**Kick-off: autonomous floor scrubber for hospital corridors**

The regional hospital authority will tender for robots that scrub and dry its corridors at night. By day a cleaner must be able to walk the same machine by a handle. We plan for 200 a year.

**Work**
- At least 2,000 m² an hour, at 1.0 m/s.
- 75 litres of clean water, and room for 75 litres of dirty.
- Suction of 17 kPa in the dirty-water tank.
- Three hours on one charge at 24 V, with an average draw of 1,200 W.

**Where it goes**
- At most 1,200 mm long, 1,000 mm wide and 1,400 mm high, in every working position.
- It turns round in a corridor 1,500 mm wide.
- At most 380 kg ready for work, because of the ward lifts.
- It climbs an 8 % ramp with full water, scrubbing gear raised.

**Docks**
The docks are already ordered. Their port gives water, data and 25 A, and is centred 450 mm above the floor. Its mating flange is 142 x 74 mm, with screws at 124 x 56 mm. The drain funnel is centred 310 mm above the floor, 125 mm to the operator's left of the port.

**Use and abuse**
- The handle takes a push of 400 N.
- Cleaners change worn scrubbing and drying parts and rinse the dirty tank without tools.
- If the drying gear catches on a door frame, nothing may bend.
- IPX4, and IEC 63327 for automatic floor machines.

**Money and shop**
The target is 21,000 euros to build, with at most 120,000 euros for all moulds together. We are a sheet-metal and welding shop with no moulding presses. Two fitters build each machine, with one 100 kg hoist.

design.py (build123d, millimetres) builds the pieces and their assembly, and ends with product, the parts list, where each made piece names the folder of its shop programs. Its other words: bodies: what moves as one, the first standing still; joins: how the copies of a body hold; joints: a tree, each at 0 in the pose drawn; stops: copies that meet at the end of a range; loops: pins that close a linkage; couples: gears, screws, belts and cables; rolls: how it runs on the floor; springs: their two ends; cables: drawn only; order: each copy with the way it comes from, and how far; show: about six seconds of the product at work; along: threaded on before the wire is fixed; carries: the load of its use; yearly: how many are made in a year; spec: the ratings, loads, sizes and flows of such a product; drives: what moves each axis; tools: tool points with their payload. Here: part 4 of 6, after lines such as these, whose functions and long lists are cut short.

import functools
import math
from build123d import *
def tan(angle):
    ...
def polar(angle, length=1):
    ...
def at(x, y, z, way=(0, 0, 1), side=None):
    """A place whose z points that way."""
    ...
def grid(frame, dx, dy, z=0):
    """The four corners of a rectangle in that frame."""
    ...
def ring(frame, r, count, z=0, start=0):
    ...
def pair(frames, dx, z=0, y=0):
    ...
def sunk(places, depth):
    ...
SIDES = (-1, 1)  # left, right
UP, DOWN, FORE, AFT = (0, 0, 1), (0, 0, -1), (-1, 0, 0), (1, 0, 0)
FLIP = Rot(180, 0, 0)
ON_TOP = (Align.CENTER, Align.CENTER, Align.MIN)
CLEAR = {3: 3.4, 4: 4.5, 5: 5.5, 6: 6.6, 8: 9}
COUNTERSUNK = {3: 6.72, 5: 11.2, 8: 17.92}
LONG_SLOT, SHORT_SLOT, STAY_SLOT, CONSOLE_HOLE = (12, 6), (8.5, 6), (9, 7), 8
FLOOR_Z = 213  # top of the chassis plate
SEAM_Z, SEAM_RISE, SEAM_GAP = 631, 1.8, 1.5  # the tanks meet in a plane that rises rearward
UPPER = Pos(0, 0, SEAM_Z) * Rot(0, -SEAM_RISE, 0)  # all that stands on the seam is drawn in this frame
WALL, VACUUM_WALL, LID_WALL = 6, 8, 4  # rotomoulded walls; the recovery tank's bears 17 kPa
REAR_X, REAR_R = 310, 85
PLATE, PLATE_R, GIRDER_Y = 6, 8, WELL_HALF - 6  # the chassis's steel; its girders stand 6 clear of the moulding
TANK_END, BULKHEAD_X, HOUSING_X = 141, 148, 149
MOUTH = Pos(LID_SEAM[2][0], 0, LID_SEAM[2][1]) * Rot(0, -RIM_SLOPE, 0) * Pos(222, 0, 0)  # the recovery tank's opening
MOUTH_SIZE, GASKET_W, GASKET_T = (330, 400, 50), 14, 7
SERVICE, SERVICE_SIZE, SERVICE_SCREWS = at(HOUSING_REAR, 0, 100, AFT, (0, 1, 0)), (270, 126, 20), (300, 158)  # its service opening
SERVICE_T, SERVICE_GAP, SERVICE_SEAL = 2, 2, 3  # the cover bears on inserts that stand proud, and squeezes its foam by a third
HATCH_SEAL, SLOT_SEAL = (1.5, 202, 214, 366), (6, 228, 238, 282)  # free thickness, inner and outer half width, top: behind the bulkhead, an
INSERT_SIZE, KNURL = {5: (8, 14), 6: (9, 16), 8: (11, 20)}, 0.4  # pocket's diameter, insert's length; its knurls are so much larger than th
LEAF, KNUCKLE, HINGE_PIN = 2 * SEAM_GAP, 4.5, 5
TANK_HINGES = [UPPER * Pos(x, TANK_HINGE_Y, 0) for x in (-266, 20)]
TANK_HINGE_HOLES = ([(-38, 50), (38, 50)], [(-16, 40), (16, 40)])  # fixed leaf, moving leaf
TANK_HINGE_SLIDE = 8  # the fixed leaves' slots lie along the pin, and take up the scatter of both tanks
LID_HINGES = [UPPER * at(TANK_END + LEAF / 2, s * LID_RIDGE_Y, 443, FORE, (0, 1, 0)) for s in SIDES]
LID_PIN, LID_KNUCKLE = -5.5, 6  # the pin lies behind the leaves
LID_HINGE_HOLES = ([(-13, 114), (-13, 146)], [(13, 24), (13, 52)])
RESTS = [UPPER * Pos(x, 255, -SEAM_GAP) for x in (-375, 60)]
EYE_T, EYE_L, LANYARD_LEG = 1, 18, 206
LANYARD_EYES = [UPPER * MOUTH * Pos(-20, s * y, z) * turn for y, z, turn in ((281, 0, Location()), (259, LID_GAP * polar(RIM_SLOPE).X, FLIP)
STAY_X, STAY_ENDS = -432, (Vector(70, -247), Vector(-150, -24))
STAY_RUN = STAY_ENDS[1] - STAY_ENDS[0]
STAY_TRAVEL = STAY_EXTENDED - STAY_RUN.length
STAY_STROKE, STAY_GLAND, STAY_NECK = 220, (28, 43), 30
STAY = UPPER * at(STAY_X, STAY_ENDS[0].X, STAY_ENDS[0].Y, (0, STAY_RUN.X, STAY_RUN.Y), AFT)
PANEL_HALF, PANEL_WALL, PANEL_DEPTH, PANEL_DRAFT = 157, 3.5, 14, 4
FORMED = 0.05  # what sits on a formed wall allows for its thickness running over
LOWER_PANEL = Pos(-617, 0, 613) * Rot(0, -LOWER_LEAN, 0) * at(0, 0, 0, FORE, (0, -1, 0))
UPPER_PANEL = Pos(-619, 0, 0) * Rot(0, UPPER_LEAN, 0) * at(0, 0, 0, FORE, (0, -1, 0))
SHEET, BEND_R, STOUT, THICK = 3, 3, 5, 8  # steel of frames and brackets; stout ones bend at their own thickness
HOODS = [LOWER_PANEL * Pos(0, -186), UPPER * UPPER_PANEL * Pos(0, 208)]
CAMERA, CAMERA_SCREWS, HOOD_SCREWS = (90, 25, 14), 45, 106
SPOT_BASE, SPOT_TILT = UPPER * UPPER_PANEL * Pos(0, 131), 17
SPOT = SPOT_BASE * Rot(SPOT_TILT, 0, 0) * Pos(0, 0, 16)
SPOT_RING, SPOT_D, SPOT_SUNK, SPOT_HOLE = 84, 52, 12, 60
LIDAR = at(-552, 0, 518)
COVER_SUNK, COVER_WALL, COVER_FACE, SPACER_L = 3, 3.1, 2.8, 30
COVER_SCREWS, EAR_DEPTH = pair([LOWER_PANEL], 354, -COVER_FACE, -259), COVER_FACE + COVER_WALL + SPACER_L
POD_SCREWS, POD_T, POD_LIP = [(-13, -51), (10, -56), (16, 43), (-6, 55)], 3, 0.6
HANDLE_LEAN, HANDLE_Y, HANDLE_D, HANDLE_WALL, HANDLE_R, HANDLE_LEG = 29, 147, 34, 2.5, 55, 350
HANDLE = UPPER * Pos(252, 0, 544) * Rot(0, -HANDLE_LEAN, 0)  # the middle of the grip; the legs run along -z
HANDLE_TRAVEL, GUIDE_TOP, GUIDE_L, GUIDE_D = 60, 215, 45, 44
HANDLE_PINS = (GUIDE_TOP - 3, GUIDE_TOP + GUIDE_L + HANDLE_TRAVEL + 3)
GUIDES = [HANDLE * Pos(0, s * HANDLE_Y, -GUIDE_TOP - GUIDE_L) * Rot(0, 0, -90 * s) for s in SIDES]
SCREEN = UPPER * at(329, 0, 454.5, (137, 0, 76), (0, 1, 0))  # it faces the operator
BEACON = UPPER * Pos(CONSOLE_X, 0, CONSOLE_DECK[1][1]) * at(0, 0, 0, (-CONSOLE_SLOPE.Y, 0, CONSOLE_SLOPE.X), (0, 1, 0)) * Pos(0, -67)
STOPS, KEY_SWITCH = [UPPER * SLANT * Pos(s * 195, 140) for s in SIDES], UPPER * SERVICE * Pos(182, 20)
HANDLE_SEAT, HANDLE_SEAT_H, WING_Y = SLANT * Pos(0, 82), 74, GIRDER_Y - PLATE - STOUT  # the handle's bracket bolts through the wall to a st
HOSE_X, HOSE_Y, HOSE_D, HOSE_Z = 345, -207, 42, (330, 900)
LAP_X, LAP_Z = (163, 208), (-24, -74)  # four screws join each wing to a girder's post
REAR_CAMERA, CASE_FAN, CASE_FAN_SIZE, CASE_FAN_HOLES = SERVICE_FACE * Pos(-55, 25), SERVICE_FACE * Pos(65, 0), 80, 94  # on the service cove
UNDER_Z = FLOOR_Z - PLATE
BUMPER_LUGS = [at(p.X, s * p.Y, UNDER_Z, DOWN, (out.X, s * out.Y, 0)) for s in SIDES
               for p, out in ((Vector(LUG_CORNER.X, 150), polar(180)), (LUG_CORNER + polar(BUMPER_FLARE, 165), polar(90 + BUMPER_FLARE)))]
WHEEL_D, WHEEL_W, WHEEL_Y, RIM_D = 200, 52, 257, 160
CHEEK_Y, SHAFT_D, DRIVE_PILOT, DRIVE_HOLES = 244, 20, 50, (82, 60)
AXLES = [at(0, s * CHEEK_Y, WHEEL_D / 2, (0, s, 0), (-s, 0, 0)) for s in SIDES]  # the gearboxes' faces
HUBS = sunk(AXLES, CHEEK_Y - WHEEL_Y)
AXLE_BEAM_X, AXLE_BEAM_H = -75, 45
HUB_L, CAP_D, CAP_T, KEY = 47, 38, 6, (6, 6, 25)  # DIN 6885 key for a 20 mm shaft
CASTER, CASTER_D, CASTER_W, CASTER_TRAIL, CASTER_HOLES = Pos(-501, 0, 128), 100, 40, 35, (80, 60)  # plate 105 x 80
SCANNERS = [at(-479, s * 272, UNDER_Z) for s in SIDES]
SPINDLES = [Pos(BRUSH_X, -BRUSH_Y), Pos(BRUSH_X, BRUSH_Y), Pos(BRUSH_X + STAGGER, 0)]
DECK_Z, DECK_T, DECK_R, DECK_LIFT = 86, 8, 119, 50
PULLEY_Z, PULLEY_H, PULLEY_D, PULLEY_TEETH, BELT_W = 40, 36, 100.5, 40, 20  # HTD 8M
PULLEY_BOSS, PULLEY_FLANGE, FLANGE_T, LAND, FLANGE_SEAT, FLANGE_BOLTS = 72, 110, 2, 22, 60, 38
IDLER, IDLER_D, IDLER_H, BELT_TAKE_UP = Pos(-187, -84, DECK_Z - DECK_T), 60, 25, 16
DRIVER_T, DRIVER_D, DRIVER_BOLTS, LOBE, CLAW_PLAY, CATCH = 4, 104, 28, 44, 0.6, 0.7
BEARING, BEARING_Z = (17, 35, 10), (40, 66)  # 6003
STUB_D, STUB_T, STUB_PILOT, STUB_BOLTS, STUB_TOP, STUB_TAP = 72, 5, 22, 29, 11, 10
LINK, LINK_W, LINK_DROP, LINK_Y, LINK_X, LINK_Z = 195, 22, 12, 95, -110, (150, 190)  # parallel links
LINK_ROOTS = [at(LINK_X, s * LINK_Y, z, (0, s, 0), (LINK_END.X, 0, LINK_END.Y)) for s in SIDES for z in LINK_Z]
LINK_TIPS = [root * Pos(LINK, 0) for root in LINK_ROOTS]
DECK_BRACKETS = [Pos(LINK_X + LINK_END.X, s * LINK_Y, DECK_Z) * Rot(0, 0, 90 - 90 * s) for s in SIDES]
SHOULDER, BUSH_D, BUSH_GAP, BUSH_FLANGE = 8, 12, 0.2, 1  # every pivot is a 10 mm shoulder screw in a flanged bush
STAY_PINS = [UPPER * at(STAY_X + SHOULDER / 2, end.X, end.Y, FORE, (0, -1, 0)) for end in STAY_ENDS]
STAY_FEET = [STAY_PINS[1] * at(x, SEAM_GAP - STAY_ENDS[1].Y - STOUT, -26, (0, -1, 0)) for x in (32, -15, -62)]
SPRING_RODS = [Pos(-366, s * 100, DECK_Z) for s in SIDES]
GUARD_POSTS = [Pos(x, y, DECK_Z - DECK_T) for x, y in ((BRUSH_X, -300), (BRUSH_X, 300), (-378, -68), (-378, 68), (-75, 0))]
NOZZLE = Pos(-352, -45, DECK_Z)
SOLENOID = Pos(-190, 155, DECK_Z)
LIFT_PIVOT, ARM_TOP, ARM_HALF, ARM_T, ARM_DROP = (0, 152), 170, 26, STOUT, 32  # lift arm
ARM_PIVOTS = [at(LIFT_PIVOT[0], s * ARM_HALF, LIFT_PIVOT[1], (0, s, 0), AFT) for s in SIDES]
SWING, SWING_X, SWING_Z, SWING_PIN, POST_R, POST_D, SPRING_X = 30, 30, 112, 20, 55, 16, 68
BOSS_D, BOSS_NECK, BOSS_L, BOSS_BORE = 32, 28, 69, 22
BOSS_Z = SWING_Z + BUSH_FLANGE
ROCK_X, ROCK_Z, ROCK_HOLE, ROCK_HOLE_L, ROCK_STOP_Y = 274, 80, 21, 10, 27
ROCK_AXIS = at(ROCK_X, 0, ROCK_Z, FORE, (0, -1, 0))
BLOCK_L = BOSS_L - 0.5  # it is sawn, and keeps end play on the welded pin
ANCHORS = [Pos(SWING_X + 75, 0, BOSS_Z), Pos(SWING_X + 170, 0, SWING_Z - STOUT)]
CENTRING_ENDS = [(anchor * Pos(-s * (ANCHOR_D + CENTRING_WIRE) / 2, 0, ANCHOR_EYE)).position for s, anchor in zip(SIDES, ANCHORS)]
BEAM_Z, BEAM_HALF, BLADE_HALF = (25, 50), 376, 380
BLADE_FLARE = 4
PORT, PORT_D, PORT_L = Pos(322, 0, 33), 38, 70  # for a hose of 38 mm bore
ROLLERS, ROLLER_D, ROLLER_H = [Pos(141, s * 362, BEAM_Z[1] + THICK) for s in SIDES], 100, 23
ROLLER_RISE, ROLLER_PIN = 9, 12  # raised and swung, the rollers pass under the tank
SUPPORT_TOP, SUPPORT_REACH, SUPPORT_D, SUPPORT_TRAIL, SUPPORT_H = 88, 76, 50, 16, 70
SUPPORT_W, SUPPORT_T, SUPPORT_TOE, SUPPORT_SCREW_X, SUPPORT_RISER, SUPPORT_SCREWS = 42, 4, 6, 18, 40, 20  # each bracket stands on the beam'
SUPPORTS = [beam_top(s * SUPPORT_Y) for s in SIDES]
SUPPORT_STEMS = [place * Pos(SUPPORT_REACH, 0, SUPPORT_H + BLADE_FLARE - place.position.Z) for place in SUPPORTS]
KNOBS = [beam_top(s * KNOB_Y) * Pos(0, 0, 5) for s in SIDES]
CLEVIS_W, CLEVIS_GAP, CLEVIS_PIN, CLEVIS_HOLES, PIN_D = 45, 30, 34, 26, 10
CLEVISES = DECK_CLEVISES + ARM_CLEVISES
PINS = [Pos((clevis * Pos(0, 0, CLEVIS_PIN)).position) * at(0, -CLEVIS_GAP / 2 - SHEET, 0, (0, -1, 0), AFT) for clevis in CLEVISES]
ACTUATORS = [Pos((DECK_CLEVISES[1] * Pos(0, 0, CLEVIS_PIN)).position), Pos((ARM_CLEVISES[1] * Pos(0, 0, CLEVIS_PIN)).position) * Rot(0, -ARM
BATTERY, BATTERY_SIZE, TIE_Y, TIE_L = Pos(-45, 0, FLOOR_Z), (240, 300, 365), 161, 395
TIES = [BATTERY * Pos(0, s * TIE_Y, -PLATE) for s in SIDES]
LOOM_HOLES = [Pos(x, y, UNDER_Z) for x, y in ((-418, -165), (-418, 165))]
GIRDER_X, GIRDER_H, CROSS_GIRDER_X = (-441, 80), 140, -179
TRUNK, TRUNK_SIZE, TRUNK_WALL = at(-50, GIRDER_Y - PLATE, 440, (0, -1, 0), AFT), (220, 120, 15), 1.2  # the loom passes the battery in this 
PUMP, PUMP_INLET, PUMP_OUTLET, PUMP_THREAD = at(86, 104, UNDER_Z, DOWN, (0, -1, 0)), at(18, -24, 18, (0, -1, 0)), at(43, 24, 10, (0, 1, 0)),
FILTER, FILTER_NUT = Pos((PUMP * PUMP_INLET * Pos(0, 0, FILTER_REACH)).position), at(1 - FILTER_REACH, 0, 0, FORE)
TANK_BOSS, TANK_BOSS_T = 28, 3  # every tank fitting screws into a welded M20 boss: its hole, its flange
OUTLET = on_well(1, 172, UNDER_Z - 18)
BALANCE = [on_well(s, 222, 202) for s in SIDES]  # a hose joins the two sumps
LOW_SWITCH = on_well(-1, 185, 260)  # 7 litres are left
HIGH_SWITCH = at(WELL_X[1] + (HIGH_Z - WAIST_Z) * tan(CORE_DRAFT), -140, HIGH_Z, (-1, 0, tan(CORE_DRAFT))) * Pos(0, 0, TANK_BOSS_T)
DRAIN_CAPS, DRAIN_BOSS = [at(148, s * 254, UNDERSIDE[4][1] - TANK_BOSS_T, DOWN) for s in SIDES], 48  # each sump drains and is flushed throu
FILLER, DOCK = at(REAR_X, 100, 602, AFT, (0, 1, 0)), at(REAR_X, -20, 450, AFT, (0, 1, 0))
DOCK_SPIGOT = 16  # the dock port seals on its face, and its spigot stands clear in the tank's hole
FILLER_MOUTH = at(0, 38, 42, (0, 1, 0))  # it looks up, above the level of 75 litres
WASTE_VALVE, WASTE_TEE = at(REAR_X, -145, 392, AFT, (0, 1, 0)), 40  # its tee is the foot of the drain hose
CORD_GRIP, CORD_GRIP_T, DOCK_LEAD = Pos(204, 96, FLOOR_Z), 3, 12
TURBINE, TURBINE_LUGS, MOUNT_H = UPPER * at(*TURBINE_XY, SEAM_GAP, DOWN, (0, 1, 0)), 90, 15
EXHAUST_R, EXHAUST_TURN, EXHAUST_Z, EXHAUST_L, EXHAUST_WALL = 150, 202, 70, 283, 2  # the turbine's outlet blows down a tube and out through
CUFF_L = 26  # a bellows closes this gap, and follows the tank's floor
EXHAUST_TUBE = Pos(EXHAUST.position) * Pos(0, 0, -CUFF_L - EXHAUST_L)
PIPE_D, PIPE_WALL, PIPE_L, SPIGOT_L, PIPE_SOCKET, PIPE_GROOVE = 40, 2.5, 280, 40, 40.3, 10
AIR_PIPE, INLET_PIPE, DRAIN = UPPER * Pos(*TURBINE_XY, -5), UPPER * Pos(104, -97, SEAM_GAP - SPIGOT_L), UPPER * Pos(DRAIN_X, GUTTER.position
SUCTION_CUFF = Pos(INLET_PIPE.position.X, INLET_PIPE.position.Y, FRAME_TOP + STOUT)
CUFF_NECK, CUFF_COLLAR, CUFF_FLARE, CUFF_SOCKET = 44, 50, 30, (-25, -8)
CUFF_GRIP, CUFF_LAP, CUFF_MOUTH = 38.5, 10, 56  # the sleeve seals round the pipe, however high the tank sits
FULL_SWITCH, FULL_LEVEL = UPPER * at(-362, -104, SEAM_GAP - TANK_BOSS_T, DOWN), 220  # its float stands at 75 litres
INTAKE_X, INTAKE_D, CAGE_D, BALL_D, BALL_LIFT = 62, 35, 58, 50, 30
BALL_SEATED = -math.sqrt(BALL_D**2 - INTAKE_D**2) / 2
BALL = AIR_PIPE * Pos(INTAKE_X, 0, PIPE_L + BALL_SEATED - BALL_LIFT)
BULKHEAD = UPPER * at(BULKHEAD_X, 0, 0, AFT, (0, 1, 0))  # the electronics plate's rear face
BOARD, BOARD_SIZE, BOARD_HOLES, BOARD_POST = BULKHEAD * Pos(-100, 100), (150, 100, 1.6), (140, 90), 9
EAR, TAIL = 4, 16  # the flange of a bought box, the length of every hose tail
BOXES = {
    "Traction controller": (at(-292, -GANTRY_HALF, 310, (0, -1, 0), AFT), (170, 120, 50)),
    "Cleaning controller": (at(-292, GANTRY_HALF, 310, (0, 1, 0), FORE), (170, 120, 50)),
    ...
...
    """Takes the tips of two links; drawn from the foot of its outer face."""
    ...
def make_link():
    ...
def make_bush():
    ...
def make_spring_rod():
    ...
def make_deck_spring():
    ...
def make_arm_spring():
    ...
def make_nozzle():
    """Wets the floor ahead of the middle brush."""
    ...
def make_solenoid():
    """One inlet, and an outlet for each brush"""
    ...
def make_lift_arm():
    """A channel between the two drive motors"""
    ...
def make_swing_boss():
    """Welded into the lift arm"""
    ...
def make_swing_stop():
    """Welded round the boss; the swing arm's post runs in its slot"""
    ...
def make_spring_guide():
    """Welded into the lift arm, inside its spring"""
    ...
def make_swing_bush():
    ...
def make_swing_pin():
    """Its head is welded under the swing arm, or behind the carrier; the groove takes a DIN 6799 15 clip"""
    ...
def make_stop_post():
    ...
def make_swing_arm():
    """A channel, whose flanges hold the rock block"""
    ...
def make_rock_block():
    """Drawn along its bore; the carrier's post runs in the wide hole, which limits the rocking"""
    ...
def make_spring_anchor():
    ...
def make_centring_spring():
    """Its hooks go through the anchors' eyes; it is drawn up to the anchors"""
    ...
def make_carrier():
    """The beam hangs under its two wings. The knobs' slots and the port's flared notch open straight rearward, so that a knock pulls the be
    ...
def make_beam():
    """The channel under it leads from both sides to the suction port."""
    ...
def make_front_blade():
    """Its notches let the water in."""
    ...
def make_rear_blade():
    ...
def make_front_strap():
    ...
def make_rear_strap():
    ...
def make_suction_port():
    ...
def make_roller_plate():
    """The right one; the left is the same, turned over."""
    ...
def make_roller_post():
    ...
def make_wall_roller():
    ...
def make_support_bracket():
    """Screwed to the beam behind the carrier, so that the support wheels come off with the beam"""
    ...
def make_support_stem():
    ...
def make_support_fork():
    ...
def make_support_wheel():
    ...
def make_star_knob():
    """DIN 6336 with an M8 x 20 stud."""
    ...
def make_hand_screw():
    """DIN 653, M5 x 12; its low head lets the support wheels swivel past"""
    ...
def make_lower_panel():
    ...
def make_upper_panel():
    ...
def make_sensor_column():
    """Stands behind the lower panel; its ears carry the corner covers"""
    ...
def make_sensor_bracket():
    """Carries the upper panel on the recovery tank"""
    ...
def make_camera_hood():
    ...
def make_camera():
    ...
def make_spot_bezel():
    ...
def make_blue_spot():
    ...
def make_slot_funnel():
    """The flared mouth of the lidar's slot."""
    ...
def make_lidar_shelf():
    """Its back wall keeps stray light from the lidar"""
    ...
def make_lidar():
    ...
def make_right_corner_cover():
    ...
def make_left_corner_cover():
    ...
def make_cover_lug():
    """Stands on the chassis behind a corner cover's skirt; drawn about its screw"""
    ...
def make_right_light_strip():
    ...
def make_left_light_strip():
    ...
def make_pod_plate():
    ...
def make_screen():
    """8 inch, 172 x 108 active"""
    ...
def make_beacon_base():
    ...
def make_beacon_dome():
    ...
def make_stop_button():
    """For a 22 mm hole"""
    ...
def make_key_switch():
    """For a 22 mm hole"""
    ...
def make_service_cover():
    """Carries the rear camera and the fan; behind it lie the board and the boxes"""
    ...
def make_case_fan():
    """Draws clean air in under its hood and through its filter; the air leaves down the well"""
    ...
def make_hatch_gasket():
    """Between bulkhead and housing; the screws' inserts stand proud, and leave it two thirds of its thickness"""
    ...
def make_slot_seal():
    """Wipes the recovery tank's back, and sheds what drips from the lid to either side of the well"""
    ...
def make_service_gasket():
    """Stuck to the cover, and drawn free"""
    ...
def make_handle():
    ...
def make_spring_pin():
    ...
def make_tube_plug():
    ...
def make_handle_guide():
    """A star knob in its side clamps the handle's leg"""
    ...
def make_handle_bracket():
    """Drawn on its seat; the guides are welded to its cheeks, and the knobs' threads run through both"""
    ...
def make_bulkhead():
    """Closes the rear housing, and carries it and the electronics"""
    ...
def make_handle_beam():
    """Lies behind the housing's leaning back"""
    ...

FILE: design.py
def make_handle_wing():
    """Leads the handle's load from the beam down to a girder's post; drawn in side view"""
    low, high = ((HANDLE_SEAT * Pos(0, s * HANDLE_SEAT_H / 2, -WALL - 2)).position for s in SIDES)
    with BuildPart() as wing:
        foot, back = LAP_Z[1] - 13, LAP_X[1] + 14
        add(slab([(BULKHEAD_X, foot, 8), (back, foot, 8), (back, 30, 60), (low.X, low.Z), (high.X, high.Z), (BULKHEAD_X, 290)], 0, STOUT))
        holes([Pos(x, z, STOUT) for x in LAP_X for z in LAP_Z], CLEAR[8], STOUT)
    return wing.part


def make_interface_board():
    """Fuses the control supply and switches the lamps"""
    with BuildPart() as board:
        with BuildSketch():
            Rectangle(*BOARD_SIZE[:2])
            with GridLocations(*BOARD_HOLES, 2, 2):
                Circle(1.6, mode=Mode.SUBTRACT)
        extrude(amount=BOARD_SIZE[2])
    return board.part


# ---------------------------------------------------------------- hinges, tank fittings and hoses
def hinge_leaf(knuckles, screws, moving, face, pin=0, knuckle=KNUCKLE, slide=0):
    """One leaf of a flush hinge along x."""
    along = at(0, 0, pin, AFT, (0, 1, 0))
    ends = (min(x for span in knuckles for x in span), max(x for span in knuckles for x in span))
    with BuildPart() as leaf:
        add([rod(2 * knuckle, *span, along) for span in knuckles])
        for x in {x for x, y in screws}:
            left, right, end = max(x - 12, ends[0]), min(x + 12, ends[1]), max(y for _, y in screws) + 10
            add(slab([(left, 0), (right, 0), (right, end, 4), (left, end, 4)], -LEAF / 2, LEAF / 2))
        add(rod(HINGE_PIN + 0.1 * moving, *ends, along), mode=Mode.SUBTRACT)
        countersinks([Pos(x, y) * face * Pos(0, 0, LEAF / 2) for x, y in screws], 5, LEAF, slide)
    return leaf.part


def make_tank_hinge_foot():
    """A bar beyond the moving leaf's end ties its two straps together."""
    with BuildPart() as foot:
        add(block(-28, 28, 51, 60, -LEAF / 2, LEAF / 2))
        add(hinge_leaf([(-50, -24.3), (24.3, 50)], TANK_HINGE_HOLES[0], False, Location(), slide=TANK_HINGE_SLIDE))
    return foot.part


def make_tank_hinge_leaf():
    return hinge_leaf([(-24, 24)], TANK_HINGE_HOLES[1], True, FLIP)


def make_hinge_pin():
    with BuildPart() as pin:
        add(turned([(0, 52), (8, 52, 1), (8, 50), (HINGE_PIN, 50), (HINGE_PIN, -49), (HINGE_PIN - 1, -50), (0, -50)]))
    return pin.part


def make_lid_hinge_strap():
    with BuildPart() as strap:
        add(hinge_leaf([(-25, 0.7)], LID_HINGE_HOLES[0], False, FLIP, LID_PIN, LID_KNUCKLE))
        add([rod(d, *span, at(0, 0, LID_PIN, AFT)) for d, span in ((HINGE_PIN, (-25, 27)), (8, (25.3, 27)))])
    return strap.part


def make_lid_hinge_leaf():
    return hinge_leaf([(1, 25)], LID_HINGE_HOLES[1], True, FLIP, LID_PIN, LID_KNUCKLE)


def make_rest_foot():
    with BuildPart() as foot:
        add(turned([(0, LEAF), (17, LEAF), (20, 0), *shank(5, 10)]))
    return foot.part


def make_lanyard_eye():
    with BuildPart() as eye_end:
        add(Pos(4, 0) * stadium(18, 10, 0, EYE_T))
        add(block(8, EYE_L, -2, 2, 0, 4))
        holes([Pos(0, 0, EYE_T)], 5.3, EYE_T)
    return eye_end.part


def stay_eye(z, neck):
    """A gas spring's eye for a 10 mm shoulder, with its neck along z."""
    pin, half = at(0, 0, z, AFT), SHOULDER / 2 - BUSH_GAP
    with BuildPart() as end:
        add([rod(20, -half, half, pin), rod(7, *sorted((z, z + neck)))])
        add(rod(10.1, -half, half, pin), mode=Mode.SUBTRACT)
    return end.part


def make_stay_rod():
    """Its piston meets the tube's gland when the tank is open"""
    piston = STAY_GLAND[1] + STAY_TRAVEL
    with BuildPart() as ram:
        add([stay_eye(0, 16), turned([(0, 16), (8, 16), (8, piston), (14.8, piston), (14.8, piston + 10), (0, piston + 10)])])
    return ram.part


def make_stay_tube():
    (mouth, gland), end = STAY_GLAND, STAY_RUN.length - STAY_NECK
    top = gland + STAY_STROKE + 10
    with BuildPart() as tube:
        add([stay_eye(STAY_RUN.length, -STAY_NECK), turned([(8.1, mouth), (18, mouth), (18, end, 2), (0, end), (0, top + 2), (15, top + 2), (15, gland), (8.1, gland)])])
    return tube.part


def make_stay_bracket():
    """Spreads the gas spring's load over the recovery tank's floor; drawn about its pin"""
    y, z = SEAM_GAP - STAY_ENDS[1].Y - STOUT / 2, -STOUT / 2
    with BuildPart() as bracket:
        add(lengthwise(folded([(-14, z), (y, z), (y, -40)], STOUT, STOUT), -77, 47))
        add(slab([(47, 40), (-77, 40), (-77, 2, 4), (-18, -14, 10), (18, -14, 10), (47, 2, 4)], -50, 0), mode=Mode.INTERSECT)
        holes([Location()], 8, STOUT)
        holes(STAY_FEET[1:2], CLEAR[6], STOUT, STAY_PINS[1])
        slots(STAY_FEET[::2], STAY_SLOT, STOUT, STAY_PINS[1])
    return bracket.part


def make_lid_gasket():
    """Grips the edge of the tank's mouth; drawn free, the lid squeezes it to its gap"""
    with BuildPart() as gasket:
        add([slab(rounded(*MOUTH_SIZE), *z, grow) for z, grow in (((0, GASKET_T), GASKET_W), ((-VACUUM_WALL, 0), 0), ((-VACUUM_WALL - 2, -VACUUM_WALL), 8))])
        add(slab(rounded(*MOUTH_SIZE), -VACUUM_WALL - 2, GASKET_T, -3), mode=Mode.SUBTRACT)
    return gasket.part


def make_turbine_seal():
    with BuildPart() as seal:
        Cylinder(45, 8, align=ON_TOP)
        Hole(0.97 * PIPE_D / 2)
    return seal.part


def make_turbine_case():
    """Drawn hanging: the inlet looks up at the tank, the motor down into the well"""
    with BuildPart() as case:
        add(turned([(0, 10), (44, 10), (44, 5.5), (145, 5.5, 8), (145, 72, 5), (92, 76), (92, 150), (70, 152), (70, 168, 4), (0, 168)]))
        add(rod(136, 12, 66), mode=Mode.SUBTRACT)
        add([Rot(0, 0, 120 * k) * slab([(69, -14), (TURBINE_LUGS + 12, -14, 10), (TURBINE_LUGS + 12, 14, 10), (69, 14)], MOUNT_H, MOUNT_H + EAR) for k in range(3)])
        exhaust, outlet = Rot(0, 0, EXHAUST_TURN) * at(0, 0, 46, AFT), Pos(polar(EXHAUST_TURN, EXHAUST_R))
        add([rod(36, 69, EXHAUST_R, exhaust), rod(38, 26, EXHAUST_Z, outlet)])
        add(rod(33, 29, EXHAUST_Z, outlet), mode=Mode.SUBTRACT)
        for port, d, ends in ((exhaust, 31, (60, EXHAUST_R)), (Location(), 44, (0, 13))):  # a grille in each
            add([port * (rod(d, *ends) & block(x - 3.2, x + 3.2, -30, 30, *ends)) for x in (-12.3, -4.1, 4.1, 12.3)], mode=Mode.SUBTRACT)
        holes(ring(Location(), TURBINE_LUGS, 3, MOUNT_H + EAR), CLEAR[6], EAR)
        holes([Pos(0, 0, 66) * FLIP], 10.1, 60)
    return case.part


def make_impeller():
    with BuildPart() as impeller:
        add(turned([(0, 20), (10, 20), (10, 27), (128, 27), (128, 29), (10, 29), (10, 53), (128, 53), (128, 55), (10, 55), (10, 125.8), (0, 125.8)]))
        add([Rot(0, 0, 45 * k) * block(22, 62, 8, 9.5, z - 10, z) for k in range(8) for z in (27, 53)])
    return impeller.part


def make_rubber_mount():
    with BuildPart() as mount:
        add(turned([(0, -10), (6, -10), (6, 0), (20, 0), (17, MOUNT_H / 2), (20, MOUNT_H), (0, MOUNT_H)]))
        holes([Pos(0, 0, MOUNT_H)], 6, 8)
    return mount.part


def pipe(length, wall=PIPE_WALL):
    with BuildPart() as tube:
        Cylinder(PIPE_D / 2, length, align=ON_TOP)
        Hole(PIPE_D / 2 - wall)
    return tube.part


def make_standpipe():
    groove = PIPE_L - PIPE_GROOVE
    with BuildPart() as tube:
        add(pipe(PIPE_L))
        add(turned([(PIPE_D - 1.4, groove - 1), (PIPE_D + 2, groove - 1), (PIPE_D + 2, groove + 1), (PIPE_D - 1.4, groove + 1)]), mode=Mode.SUBTRACT)
    return tube.part


def make_drain_spigot():
    return pipe(SPIGOT_L + VACUUM_WALL)


def make_exhaust_tube():
    return pipe(EXHAUST_L, EXHAUST_WALL)


def snap_socket(depth):
    """The bore that goes over a standpipe's end, with the bead that snaps into its groove."""
    return turned([(0, 0), (PIPE_SOCKET, 0), (PIPE_SOCKET, 0.8 - PIPE_GROOVE), (PIPE_D - 1, -PIPE_GROOVE), (PIPE_SOCKET, -0.8 - PIPE_GROOVE), (PIPE_SOCKET, -depth), (0, -depth)])


def make_exhaust_cuff():
    """Sits on the exhaust tube, and is drawn as the turbine's outlet squeezes it"""
    folds = [(PIPE_D + 4 + 8 * (k % 2), 2 + 3.5 * k) for k in range(7)]
    with BuildPart() as cuff:
        add(turned([(PIPE_D - 0.8, -14), (PIPE_D + 4, -14), *folds, (PIPE_D + 4, CUFF_L + 0.5), (31, CUFF_L + 0.5), (31, CUFF_L - 1.5), *[(d - 4, z) for d, z in reversed(folds)]]))
    return cuff.part

def make_suction_cuff():
    """Its sleeve is drawn free; the inlet pipe stretches it, and the vacuum draws it tighter"""
    throat, bore = INLET_PIPE.position.Z - SUCTION_CUFF.position.Z + CUFF_LAP, PIPE_D - 2 * PIPE_WALL
    top, rim = throat + (CUFF_MOUTH - CUFF_GRIP) / 2 / tan(CUFF_FLARE), CUFF_MOUTH + 2
    foot, floor = CUFF_SOCKET
    with BuildPart() as cuff:
        add(turned([(HOSE_D, foot), (CUFF_COLLAR, foot), (CUFF_COLLAR, -STOUT), (CUFF_NECK, -STOUT), (CUFF_NECK, 0), (CUFF_COLLAR, 0), (CUFF_COLLAR, 2), (CUFF_NECK, 6),
                    (CUFF_NECK, throat), (rim, top - 3), (rim, top), (CUFF_MOUTH, top), (CUFF_GRIP, throat), (CUFF_GRIP, 6), (bore, 2), (bore, floor), (HOSE_D, floor)]))
    return cuff.part


def make_float_cage():
    """A hood on the air pipe leads over to a seat that looks down; the ball's cage hangs under it"""
    bore, floor, intake = PIPE_D - 2 * PIPE_WALL, BALL_SEATED - BALL_LIFT - BALL_D / 2, Pos(INTAKE_X, 0)
    with BuildPart() as cage:
        add(Pos(INTAKE_X / 2) * stadium(INTAKE_X + CAGE_D, CAGE_D, 0, 26))
        add([rod(43, -14, 0), rod(CAGE_D, floor - 2, 0, intake)])
        add(Pos(INTAKE_X / 2) * stadium(INTAKE_X + CAGE_D - 4, CAGE_D - 4, 2, 24), mode=Mode.SUBTRACT)
        add([snap_socket(14), rod(bore, 0, 2), rod(INTAKE_D, 0, 2, intake), rod(CAGE_D - 5, floor, 0, intake)], mode=Mode.SUBTRACT)
        add([intake * Rot(0, 0, 30 * k) * block(20, CAGE_D / 2 + 1, -4.5, 4.5, floor, -4) for k in range(12)], mode=Mode.SUBTRACT)
    return cage.part


def make_float_ball():
    with BuildPart() as ball:
        Sphere(BALL_D / 2)
    return ball.part


def make_debris_basket():
    """Sits on the inlet pipe and catches what the squeegee brings"""
    with BuildPart() as basket:
        add([Pos(-58, 0) * slab(rounded(160, 90, 14), -14, 26), Pos(-83, 0) * slab(rounded(110, 90, 14), -60, -14)])
        add([Pos(-59, 0) * slab(rounded(153, 85, 12), -11.5, 23.5), Pos(-83, 0) * slab(rounded(105, 85, 12), -57.5, -11.5)], mode=Mode.SUBTRACT)
        add(rod(43, -14, 2))
        add(snap_socket(14), mode=Mode.SUBTRACT)
        holes([Location()], PIPE_D - 2 * PIPE_WALL, 0, above=2)
        add([block(-121 + 12 * k, -117 + 12 * k, -50, 50, -60, -16) for k in range(7)], mode=Mode.SUBTRACT)
    return basket.part


def float_switch(level):
    """Its float, which passes the boss's bore, stands so far from its seat."""
    with BuildPart() as switch:
        add(turned([(0, -level - 15), (17, -level - 15, 4), (17, 15 - level, 2), (8, 15 - level), (8, -12), (20, -12), (20, 0), (28, 0), (28, 6), (12, 6), (12, 12), (0, 12)]))
    return switch.part


def make_low_switch():
    return float_switch(34)


def make_full_switch():
    return float_switch(FULL_LEVEL)


def make_tank_valve():
    with BuildPart() as valve:
        add(turned([(7, -12), (20, -12), (20, 0), (26, 0), (26, 30), (7, 30)]))
        add(tail_pipe(Pos(0, 0, 30)))
        add([rod(8, 12, 20, at(0, 0, 15, AFT)), block(20, 24, -5, 5, 8, 45)])
    return valve.part


def make_tank_tail():
    with BuildPart() as fitting:
        add([turned([(7, -12), (20, -12), (20, 0), (26, 0), (26, 8), (7, 8)]), tail_pipe(Pos(0, 0, 8))])
    return fitting.part


def make_tank_boss():
    """Drawn from its outer face."""
    with BuildPart() as boss:
        add(turned([(20, 0), (TANK_BOSS + 10, 0), (TANK_BOSS + 10, -TANK_BOSS_T), (TANK_BOSS, -TANK_BOSS_T), (TANK_BOSS, -15), (20, -15)]))
    return boss.part


def make_drain_boss():
    """Ends flush with the sump's floor."""
    depth = TANK_BOSS_T + WALL
    with BuildPart() as boss:
        add(turned([(42, 0), (DRAIN_BOSS + 8, 0), (DRAIN_BOSS + 8, -TANK_BOSS_T), (DRAIN_BOSS, -TANK_BOSS_T), (DRAIN_BOSS, -depth), (42, -depth)]))
    return boss.part


def make_drain_cap():
    with BuildPart() as cap:
        add(turned([(0, -TANK_BOSS_T - WALL), (42, -TANK_BOSS_T - WALL), (42, 0), (54, 0), (54, 16, 5), (0, 16)]))
        with PolarLocations(31, 10):
            Hole(5.5)
    return cap.part


def make_waste_valve():
    """Drawn from its flange on the tank's back. The tee joins the two lengths of the drain hose, which stretches over its tail; the spout meets the dock's funnel"""
    tee, foot = WASTE_VALVE.inverse() * Pos(HOSE_X, HOSE_Y, HOSE_Z[0]), -WASTE_TEE
    spout = WASTE_VALVE.inverse() * at(HOSE_X, WASTE_VALVE.position.Y, HOSE_Z[0] - 20, AFT)
    with BuildPart() as valve:
        add(slab(rounded(58, 22, 4), 0, EAR))
        add(block(-30, 30, -106, -10, 2, 58))
        add([rod(HOSE_D, foot, 0, tee), tee * turned([(0, 0), (HOSE_D - 7.8, 0), (HOSE_D - 7.8, 20), (HOSE_D - 10, 24), (0, 24)]), rod(36, 0, 42, spout), rod(36, 0, 40, tee * at(0, 0, -20, (0, 1, 0)))])
        add([rod(HOSE_D - 12, foot, 24, tee), rod(30, 10, 42, spout)], mode=Mode.SUBTRACT)
        holes(places("waste valve"), CLEAR[6], EAR, WASTE_VALVE)
    return valve.part


def make_filler_neck():
    reach = FILLER_MOUTH.position.Z
    with BuildPart() as neck:
        add([turned([(0, -WALL), (PIPE_D, -WALL), (PIPE_D, 0), (56, 0), (56, 3), (PIPE_D, 3), (PIPE_D, reach), (0, reach)]), rod(46, -60, 0, FILLER_MOUTH)])
        add([rod(34, -WALL, reach), rod(36, -57, 0, FILLER_MOUTH)], mode=Mode.SUBTRACT)
    return neck.part


def make_cord_grip():
    """A P-clip round the dock's lead"""
    lead = at(0, -16, DOCK_LEAD / 2 + 1.5, AFT)
    with BuildPart() as clip:
        add([block(-6, 6, -16, 6, 0, CORD_GRIP_T), rod(DOCK_LEAD + 2.8, -6, 6, lead)])
        add([rod(DOCK_LEAD, -6, 6, lead), rod(CLEAR[5], 0, CORD_GRIP_T)], mode=Mode.SUBTRACT)
    return clip.part


def make_filler_cap():
    with BuildPart() as cap:
        add(turned([(30, -12), (36, -12), (36, 0), (62, 0), (62, 22, 3), (0, 22), (0, 16), (30, 16)]))
        with PolarLocations(35, 10):
            Hole(6)
    return cap.part


def make_sight_elbow():
    with BuildPart() as elbow:
        add(turned([(8, -12), (20, -12), (20, 0), (26, 0), (26, 4), (18, 5), (18, 24, 2), (0, 24), (0, 17), (8, 17)]))
        add(tail_pipe(at(0, 7, 14, (0, 1, 0)), 20))
        holes([at(0, 0, 14, (0, -1, 0))], 7, 12)
    return elbow.part


def make_dock_port():
    """Fresh water, charging contacts and data in one face"""
    with BuildPart() as port:
        add(slab(rounded(142, 74, 8), 0, EAR))
        add(slab(rounded(106, 62, 8), 0, 26))
        add(rod(DOCK_SPIGOT, -14, 0))
        add([block(s * 34 - 9, s * 34 + 9, -20, 20, 26, 28) for s in SIDES])
        holes([Pos(0, 0, 26)], 11, 40)
        holes(places("dock"), CLEAR[6], EAR, DOCK)
    return port.part


def make_hose_clip():
    reach = HOSE_X - REAR_X
    with BuildPart() as clip:
        add(block(-12, 12, -14, 14, 0, reach - HOSE_D / 2 + 2))
        add(rod(HOSE_D + 6, -14, 14, at(0, 0, reach, (0, 1, 0))))
        add([rod(HOSE_D, -14, 14, at(0, 0, reach, (0, 1, 0))), block(-18, 18, -14, 14, reach, 80), rod(11, EAR, reach)], mode=Mode.SUBTRACT)
        holes([Pos(0, 0, EAR)], CLEAR[5], EAR)
    return clip.part


def make_drain_hose():
    """The corrugated length that hangs in the clips, with its cuff, cap and pull loop."""
    low, high = HOSE_Z
    ribs = [(HOSE_D - 6 * (k % 4 > 1), low + 2.5 * k) for k in range(int((high - low - 70) / 2.5))]
    with BuildPart() as hose:
        add(turned([(HOSE_D - 9, low), *ribs, (HOSE_D, high - 70), (HOSE_D, high - 16), (HOSE_D + 6, high - 16), (HOSE_D + 6, high, 3), (0, high), (0, high - 4), (HOSE_D - 9, high - 4)]))
        loop = at(24, 0, high + 14, (0, 1, 0), UP)
        add((loop * stadium(80, 56, -10, 10)).cut(loop * stadium(70, 46, -10, 10), rod(HOSE_D - 9, low, high - 4)))
    return hose.part


# ---------------------------------------------------------------- standard parts
def shank(d, length):
    return [(d, 0), (d, 0.6 - length), (d - 1.2, -length), (0, -length)]


def button_screw(d, length):
    """ISO 7380."""
    head, height, key = {3: (5.7, 1.65, 2), 4: (7.6, 2.2, 2.5), 5: (9.5, 2.75, 3), 6: (10.5, 3.3, 4), 8: (14, 4.4, 5)}[d]
    with BuildPart() as screw:
        add(turned([(0, height), (0.4 * head, height), (0.9 * head, 0.4 * height), (head, 0.15 * height), (head, 0), *shank(d, length)]))
        add(hexagon(key, 0.4 * height, height), mode=Mode.SUBTRACT)
    return screw.part


def cap_screw(d, length):
    """ISO 4762."""
    with BuildPart() as screw:
        add(turned([(0, d), (1.54 * d, d), (1.7 * d, 0.9 * d), (1.7 * d, 0), *shank(d, length)]))
        add(hexagon(d - 1, d / 2, d), mode=Mode.SUBTRACT)
    return screw.part


def countersunk_screw(d, length):
    """ISO 10642."""
    with BuildPart() as screw:
        add(turned([(0, 0), (COUNTERSUNK[d], 0), (d, (d - COUNTERSUNK[d]) / 2), *shank(d, length)[1:]]))
        add(hexagon(0.6 * d, -0.4 * d, 0), mode=Mode.SUBTRACT)
    return screw.part


def tapping_screw(d, length):
    with BuildPart() as screw:
        add(turned([(0, 0.83 * d), (1.25 * d, 0.83 * d), (1.89 * d, 0.48 * d), (1.89 * d, 0), (d, 0), (d, 0.8 * d - length), (0.2 * d, -length), (0, -length)]))
    return screw.part


def make_shoulder_screw():
    """ISO 7379: a 10 mm shoulder, an M8 thread."""
    with BuildPart() as screw:
        add(turned([(0, 7), (15, 7), (16, 6.5), (16, 0), (10, 0), (10, -SHOULDER), (8, -SHOULDER), *shank(8, SHOULDER + 13)[1:]]))
        add(hexagon(5, 3, 7), mode=Mode.SUBTRACT)
    return screw.part


def nut(d, flats, height, collar=0):
    with BuildPart() as part:
        add(hexagon(flats, 0, height))
        if collar:
            add(rod(flats - 1, height, height + collar))
        holes([Pos(0, 0, height + collar)], d, height + collar)
    return part.part


def e_clip(groove, outer, t):
    """DIN 6799; it goes on toward +x."""
    with BuildPart() as clip:
        with BuildSketch():
            Circle(outer / 2)
            Circle(groove / 2, mode=Mode.SUBTRACT)
            with Locations((outer / 2, 0)):
                Rectangle(outer, 0.84 * groove, mode=Mode.SUBTRACT)
        extrude(amount=t)
    return clip.part


def insert(d):
    pocket, length = INSERT_SIZE[d]
    with BuildPart() as part:
        add(turned([(0, 0), (pocket, 0), (pocket, 1 - length), (pocket - 2, -length), (0, -length)]))
        add(slab([tuple(polar(30 * k + a, (pocket + over) / 2))[:2] for k in range(12) for a, over in ((-2.5, -0.2), (0, KNURL), (2.5, -0.2))], 2 - length, -1))
        add(turned([(0, 0), (d + 0.8, 0), (d, -0.4), (d, 1.5 - length), (0, 1.5 - length)]), mode=Mode.SUBTRACT)
    return part.part


def make_stud():
    """Self-clinching, flush with the sheet's far face."""
    with BuildPart() as stud:
        add(turned([(0, 0), (4, 0), (4, 11.5), (3.1, 12), (0, 12)]))
    return stud.part


def washer(bore, outer, t):
    with BuildPart() as part:
        Cylinder(outer / 2, t, align=ON_TOP)
        Hole(bore / 2)
    return part.part


def make_tilt_screw():
    """ISO 4026."""
    with BuildPart() as screw:
        add(turned([(0, 0), *shank(8, 25)]))
        add(hexagon(4, -4, 0), mode=Mode.SUBTRACT)
    return screw.part


def make_standoff():
    with BuildPart() as post:
        add(turned([(3, 0), (4.2, 0), (4.2, SHEET + BOARD_POST), (3, SHEET + BOARD_POST)]))
    return post.part


def make_tie_rod():
    with BuildPart() as tie:
        add(turned([(0, 0), *shank(8, TIE_L)]))
    return tie.part


# ---------------------------------------------------------------- where the copies stand
def placed(piece, where):
    return [place * piece for place in where]


def raised(where, height):
    return sunk(where, -height)


def upright(x, y, z):
    """The place of a flat piece that is drawn in side view and is PLATE thick about y."""
    return at(x, y + PLATE / 2, z, (0, -1, 0), AFT)


def fastened(kind):
    """The places of all screws of one kind."""
    return places(*[use for use, (name, body, where) in SCREWS.items() if name == kind])


def inserted(d):
    return [place for host, size, place in INSERTS if size == d]


def axle_of(pivot, trail, d, width):
    return at(pivot.position.X + trail, pivot.position.Y + width / 2, d / 2, (0, -1, 0))


PIVOTS = LINK_ROOTS + LINK_TIPS + ARM_PIVOTS
MOTOR_FACE = SPINDLES[2] * Pos(0, 0, DECK_Z)
KEYS = [hub * key_place(HUB_L / 2) for hub in HUBS] + [SPINDLES[2] * Pos(0, 0, PULLEY_Z) * key_place(PULLEY_H / 2)]
CAPS = raised(HUBS, HUB_L) + [SPINDLES[2] * Pos(0, 0, PULLEY_Z) * FLIP]
BEARINGS = [place * Pos(0, 0, z) for place in SPINDLES[:2] for z in BEARING_Z]
SWING_AXIS = Pos(SWING_X, 0, SWING_Z)
PIN_SEATS = [SWING_AXIS, ROCK_AXIS]
SWING_BUSHES = [place for seat, length in zip(PIN_SEATS, (BOSS_L, BLOCK_L)) for place in (seat, seat * Pos(0, 0, length + 2 * BUSH_FLANGE) * FLIP)]
LARGE_CLIPS = raised(SPINDLES[:2], PULLEY_Z - 1.42)
SMALL_CLIPS = sunk(PINS, CLEVIS_GAP + 2 * SHEET + 1.22)
SUPPORT_FORKS = [Pos(stem.position) for stem in SUPPORT_STEMS]
SUPPORT_WHEELS = [Pos(0, 0, BLADE_FLARE) * axle_of(stem, SUPPORT_TRAIL, SUPPORT_D, 18) for stem in SUPPORT_STEMS]
SUPPORT_NUTS = [stem * Pos(0, 0, SUPPORT_TOP - stem.position.Z + z) for stem in SUPPORT_STEMS for z in (-SUPPORT_T - 6.8, 0)]
CASTER_WHEEL = axle_of(CASTER, CASTER_TRAIL, CASTER_D, CASTER_W)
STAR_KNOBS = KNOBS + [guide * at(HANDLE_D / 2 + 20, 0, GUIDE_L / 2, AFT) for guide in GUIDES]
CAMERAS = sunk(HOODS, PANEL_WALL) + [pod * Pos(0, 0, -POD_T - CAMERA[2]) * Rot(0, 0, 90) for pod in PODS] + [REAR_CAMERA]
POD_PLATES = [PODS[0] * Pos(0, 0, -POD_T / 2), PODS[1] * Pos(0, 0, -POD_T / 2) * Rot(0, 180, 0)]
HINGE_PINS = [hinge * at(0, 0, 0, FORE) for hinge in TANK_HINGES]
HANDLE_STOPS = [HANDLE * at(0, s * HANDLE_Y, -z, AFT) for s in SIDES for z in HANDLE_PINS]
COVER_POSTS = behind(COVER_SCREWS, COVER_WALL + SPACER_L)
STOP_NUTS = behind([*STOPS, KEY_SWITCH], WALL)
MOUNTS = ring(TURBINE, TURBINE_LUGS, 3)
BATTERY_TOP = SHEET + BATTERY_SIZE[2]
WORLD = Location()

if __name__ == "__main__":
    assembly = Compound(children=[
        WORLD * make_chassis_plate(),  # Chassis plate-1
        *placed(make_drive_cheek(), [upright(0, s * (CHEEK_Y + PLATE / 2), WHEEL_D / 2) for s in SIDES]),  # Drive cheek
        at(AXLE_BEAM_X, 0, UNDER_Z, AFT, (0, 1, 0)) * make_axle_beam(),  # Axle beam-1
        STAY_PINS[0] * make_stay_lug(),  # Stay lug-1
        *placed(make_link_hanger(), [upright(LINK_X, s * (LINK_Y - PLATE / 2), LINK_Z[0]) for s in SIDES]),  # Link hanger
        *placed(make_arm_lug(), [upright(LIFT_PIVOT[0], s * (ARM_HALF + BUSH_GAP + BUSH_FLANGE + PLATE / 2), LIFT_PIVOT[1]) for s in SIDES]),  # Arm lug
        *placed(make_girder(), [upright(0, s * (GIRDER_Y - PLATE / 2), 0) for s in SIDES]),  # Girder
        TRUNK * make_trunking(),  # Trunking-1
        *placed(make_cross_girder(), [at(x, 0, FLOOR_Z, AFT, (0, 1, 0)) for x in (GIRDER_X[0], CROSS_GIRDER_X)]),  # Cross girder
        *placed(make_cover_lug(), sunk(SKIRT_SCREWS, COVER_WALL + PLATE)),  # Cover lug
        *placed(make_grommet(), LOOM_HOLES),  # Grommet
        CASTER * make_caster_bracket(),  # Caster bracket-1
        WORLD * make_bumper_bar(),  # Bumper bar-1
        *placed(make_bumper_lug(), BUMPER_LUGS),  # Bumper lug
        WORLD * make_bumper_rail(),  # Bumper rail-1
        WORLD * make_bumper_rubber(),  # Bumper rubber-1
        *placed(make_drive_case(), AXLES),  # Drive case
        *placed(make_drive_shaft(), AXLES),  # Drive shaft
        *placed(make_drive_tyre(), HUBS),  # Drive tyre
        *placed(make_wheel_centre(), HUBS),  # Wheel centre
        *placed(make_key(), KEYS),  # Key
        *placed(make_shaft_cap(), CAPS),  # Shaft cap
        CASTER * make_caster_plate(),  # Caster plate-1
        CASTER * make_caster_fork(),  # Caster fork-1
        CASTER_WHEEL * make_caster_tyre(),  # Caster tyre-1
        CASTER_WHEEL * make_caster_centre(),  # Caster centre-1
        *placed(make_scanner(), SCANNERS),  # Safety scanner
        WORLD * make_gantry(),  # Gantry-1
        EXHAUST_TUBE * make_exhaust_tube(),  # Exhaust tube-1
        EXHAUST_TUBE * Pos(0, 0, EXHAUST_L) * make_exhaust_cuff(),  # Exhaust cuff-1
        CORD_GRIP * make_cord_grip(),  # Cord grip-1
        WORLD * make_rear_frame(),  # Rear frame-1
        SUCTION_CUFF * make_cuff_lug(),  # Cuff lug-1
        SUCTION_CUFF * make_suction_cuff(),  # Suction cuff-1
        *placed(make_clevis(), CLEVISES),  # Clevis
        *placed(make_clevis_pin(), PINS),  # Clevis pin
        ACTUATORS[0] * make_actuator_case(),  # Actuator case-1
        ACTUATORS[0] * make_actuator_rod(),  # Actuator rod-1
        ACTUATORS[1] * make_short_actuator_case(),  # Short actuator case-1
        ACTUATORS[1] * make_actuator_rod(),  # Short actuator rod-1
        BATTERY * make_battery_tray(),  # Battery tray-1
        BATTERY * Pos(0, 0, SHEET) * make_battery(),  # Battery-1
        BATTERY * Pos(0, 0, BATTERY_TOP) * make_battery_bar(),  # Battery bar-1
        *placed(make_tie_rod(), raised(TIES, TIE_L)),  # Tie rod
        BOXES["Traction controller"][0] * make_power_controller(),  # Traction controller-1
        BOXES["Cleaning controller"][0] * make_power_controller(),  # Cleaning controller-1
        BOXES["Charger"][0] * make_charger(),  # Charger-1
        BOXES["Main contactor"][0] * make_main_contactor(),  # Main contactor-1
        BOXES["Main fuse"][0] * make_main_fuse(),  # Main fuse-1
        PUMP * make_pump(),  # Pump-1
        FILTER * make_filter(),  # Filter-1
        WORLD * make_deck_plate(),  # Deck plate-1
        WORLD * make_deck_rim(),  # Deck rim-1
        WORLD * make_skirt(),  # Skirt-1
        WORLD * make_skirt_band(),  # Skirt band-1
        WORLD * make_belt_guard(),  # Belt guard-1
        *placed(make_spacer(), GUARD_POSTS + COVER_POSTS),  # Spacer
        MOTOR_FACE * make_brush_case(),  # Brush motor case-1
        MOTOR_FACE * FLIP * make_brush_shaft(),  # Brush motor shaft-1
        SPINDLES[2] * Pos(0, 0, PULLEY_Z) * make_drive_pulley(),  # Drive pulley-1
        *placed(make_brush_pulley(), raised(SPINDLES[:2], PULLEY_Z)),  # Brush pulley
        WORLD * make_belt(),  # Belt-1
        *placed(make_pulley_flange(), raised(SPINDLES[:2], PULLEY_Z + PULLEY_H - FLANGE_T)),  # Pulley flange
        IDLER * make_idler_spindle(),  # Idler spindle-1
        IDLER * make_idler_roller(),  # Idler roller-1
        *placed(make_stub(), raised(SPINDLES[:2], DECK_Z)),  # Stub
        *placed(make_feed_tail(), raised(SPINDLES[:2], DECK_Z + STUB_TOP)),  # Feed tail
        *placed(make_inner_ring(), BEARINGS),  # Bearing inner ring
        *placed(make_outer_ring(), BEARINGS),  # Bearing outer ring
        *placed(make_brush_driver(), raised(SPINDLES, PULLEY_Z - DRIVER_T)),  # Brush driver
        *placed(make_brush(), SPINDLES),  # Brush
        *placed(make_deck_bracket(), DECK_BRACKETS),  # Deck bracket
        *placed(make_link(), raised(LINK_ROOTS, BUSH_GAP + BUSH_FLANGE)),  # Link
        *placed(make_bush(), raised(PIVOTS, BUSH_GAP)),  # Bush
        *placed(make_spring_rod(), SPRING_RODS),  # Spring rod
        *placed(make_deck_spring(), SPRING_RODS),  # Deck spring
        NOZZLE * make_nozzle(),  # Nozzle-1
        SOLENOID * make_solenoid(),  # Solenoid valve-1
        WORLD * make_lift_arm(),  # Lift arm-1
        Pos(SWING_X, 0, BOSS_Z) * make_swing_boss(),  # Swing boss-1
        *placed(make_swing_bush(), SWING_BUSHES),  # Swing bush

        Pos(SWING_X, 0, BOSS_Z) * make_swing_stop(),  # Swing stop-1
        Pos(SPRING_X, 0, ARM_TOP) * make_spring_guide(),  # Spring guide-1
        Pos(SPRING_X, 0, ARM_TOP) * make_arm_spring(),  # Arm spring-1
        WORLD * make_swing_arm(),  # Swing arm-1
        *placed(make_swing_pin(), PIN_SEATS),  # Swing pin
        *placed(make_stop_post(), [SWING_AXIS * Pos(POST_R, 0), ROCK_AXIS * Pos(ROCK_STOP_Y, 0)]),  # Stop post
        ROCK_AXIS * Pos(0, 0, BUSH_FLANGE) * make_rock_block(),  # Rock block-1
        *placed(make_spring_anchor(), ANCHORS),  # Spring anchor
        at(*CENTRING_ENDS[0], CENTRING_ENDS[1] - CENTRING_ENDS[0]) * make_centring_spring(),  # Centring spring-1
        WORLD * make_carrier(),  # Carrier-1
        WORLD * make_beam(),  # Beam-1
        PORT * make_suction_port(),  # Suction port-1
        WORLD * make_front_blade(),  # Front blade-1
        WORLD * make_rear_blade(),  # Rear blade-1
        WORLD * make_front_strap(),  # Front strap-1
        WORLD * make_rear_strap(),  # Rear strap-1
        *placed(make_roller_plate(), [Pos(0, 0, BEAM_Z[1] + THICK / 2) * turn for turn in (FLIP, WORLD)]),  # Roller plate
        *placed(make_roller_post(), ROLLERS),  # Roller post
        *placed(make_wall_roller(), raised(ROLLERS, ROLLER_RISE)),  # Wall roller
        *placed(make_support_bracket(), SUPPORTS),  # Support bracket
        *placed(make_support_stem(), SUPPORT_STEMS),  # Support stem
        *placed(make_support_fork(), SUPPORT_FORKS),  # Support fork
        *placed(make_support_wheel(), SUPPORT_WHEELS),  # Support wheel
        *placed(make_star_knob(), STAR_KNOBS),  # Star knob
        *placed(make_hand_screw(), fastened("Hand screw")),  # Hand screw
        WORLD * make_solution_tank(),  # Solution tank-1
        UPPER * make_recovery_tank(),  # Recovery tank-1
        UPPER * make_lid(),  # Lid-1
        UPPER * make_rear_housing(),  # Rear housing-1
        LOWER_PANEL * make_sensor_column(),  # Sensor column-1
        LOWER_PANEL * make_lower_panel(),  # Lower panel-1
        LOWER_PANEL * make_slot_funnel(),  # Slot funnel-1
        WORLD * make_lidar_shelf(),  # Lidar shelf-1
        LIDAR * make_lidar(),  # Lidar-1
        UPPER * UPPER_PANEL * make_sensor_bracket(),  # Sensor bracket-1
        UPPER * UPPER_PANEL * make_upper_panel(),  # Upper panel-1
        *placed(make_camera_hood(), sunk(HOODS, -FORMED)),  # Camera hood
        *placed(make_camera(), CAMERAS),  # Camera
        SPOT_BASE * Pos(0, 0, FORMED) * make_spot_bezel(),  # Spot bezel-1
        SPOT * Pos(0, 0, -SPOT_SUNK) * make_blue_spot(),  # Blue spot-1
        COVERS[0] * make_left_corner_cover(),  # Left corner cover-1
        COVERS[1] * make_right_corner_cover(),  # Right corner cover-1
        WORLD * make_left_light_strip(),  # Left light strip-1
        WORLD * make_right_light_strip(),  # Right light strip-1
        *placed(make_pod_plate(), POD_PLATES),  # Pod plate
        UPPER * make_console(),  # Console-1
        SCREEN * make_screen(),  # Touchscreen-1
        BEACON * make_beacon_base(),  # Beacon base-1
        BEACON * make_beacon_dome(),  # Beacon dome-1
        *placed(make_stop_button(), STOPS),  # Stop button
        KEY_SWITCH * make_key_switch(),  # Key switch-1
        *placed(nut(22, 28, 6), STOP_NUTS),  # Button nut
        UPPER * SERVICE * Pos(0, 0, SERVICE_GAP) * make_service_cover(),  # Service cover-1
        UPPER * SERVICE * Pos(0, 0, SERVICE_GAP) * make_service_gasket(),  # Service gasket-1
        CASE_FAN * make_case_fan(),  # Case fan-1
        UPPER * HANDLE_SEAT * make_handle_bracket(),  # Handle bracket-1
        *placed(make_handle_guide(), GUIDES),  # Handle guide
        HANDLE * make_handle(),  # Handle-1
        *placed(make_spring_pin(), HANDLE_STOPS),  # Spring pin
        *placed(make_tube_plug(), pair([HANDLE * Rot(0, 0, 90)], 2 * HANDLE_Y, -HANDLE_LEG)),  # Tube plug
        UPPER * make_bulkhead(),  # Bulkhead-1
        BULKHEAD * make_hatch_gasket(),  # Hatch gasket-1
        BULKHEAD * Pos(0, 0, -SHEET - SLOT_SEAL[0]) * make_slot_seal(),  # Slot seal-1
        *placed(make_handle_wing(), [UPPER * at(0, y, 0, (0, -1, 0), AFT) for y in (-WING_Y, WING_Y + STOUT)]),  # Handle wing
        UPPER * HANDLE_SEAT * Pos(0, 0, -WALL - THICK) * make_handle_beam(),  # Handle beam-1
        BOXES["Computer"][0] * make_computer(),  # Computer-1
        BOXES["Safety controller"][0] * make_safety_controller(),  # Safety controller-1
        BOXES["Converter"][0] * make_converter(),  # Converter-1
        BOXES["Modem"][0] * make_modem(),  # Modem-1
        BOARD * Pos(0, 0, BOARD_POST) * make_interface_board(),  # Interface board-1
        *placed(make_standoff(), grid(BOARD, *BOARD_HOLES, -SHEET)),  # Standoff
        *placed(make_tank_hinge_foot(), TANK_HINGES),  # Tank hinge foot
        *placed(make_tank_hinge_leaf(), TANK_HINGES),  # Tank hinge leaf
        *placed(make_hinge_pin(), HINGE_PINS),  # Tank hinge pin
        *placed(make_lid_hinge_strap(), LID_HINGES),  # Lid hinge strap
        *placed(make_lid_hinge_leaf(), LID_HINGES),  # Lid hinge leaf
        *placed(make_rest_foot(), RESTS),  # Rest foot
        *placed(make_lanyard_eye(), LANYARD_EYES),  # Lanyard eye
        STAY_PINS[1] * make_stay_bracket(),  # Stay bracket-1
        STAY * make_stay_rod(),  # Stay rod-1
        STAY * make_stay_tube(),  # Stay tube-1
        UPPER * MOUTH * make_lid_gasket(),  # Lid gasket-1
        TURBINE * make_turbine_case(),  # Turbine case-1
        TURBINE * make_impeller(),  # Impeller-1
        TURBINE * make_turbine_seal(),  # Turbine seal-1
        *placed(make_rubber_mount(), MOUNTS),  # Rubber mount
        *placed(make_standpipe(), [AIR_PIPE, INLET_PIPE]),  # Standpipe
        DRAIN * make_drain_spigot(),  # Drain spigot-1
        AIR_PIPE * Pos(0, 0, PIPE_L) * make_float_cage(),  # Float cage-1
        BALL * make_float_ball(),  # Float ball-1
        INLET_PIPE * Pos(0, 0, PIPE_L) * make_debris_basket(),  # Debris basket-1
        *placed(make_tank_boss(), [place for where in BOSSES.values() for place in where]),  # Tank boss
        LOW_SWITCH * make_low_switch(),  # Low switch-1
        HIGH_SWITCH * make_low_switch(),  # High switch-1
        *placed(make_drain_boss(), DRAIN_CAPS),  # Drain boss
        *placed(make_drain_cap(), DRAIN_CAPS),  # Drain cap
        FULL_SWITCH * make_full_switch(),  # Full switch-1
        *placed(make_tank_tail(), BALANCE),  # Tank tail
        OUTLET * make_tank_valve(),  # Tank valve-1
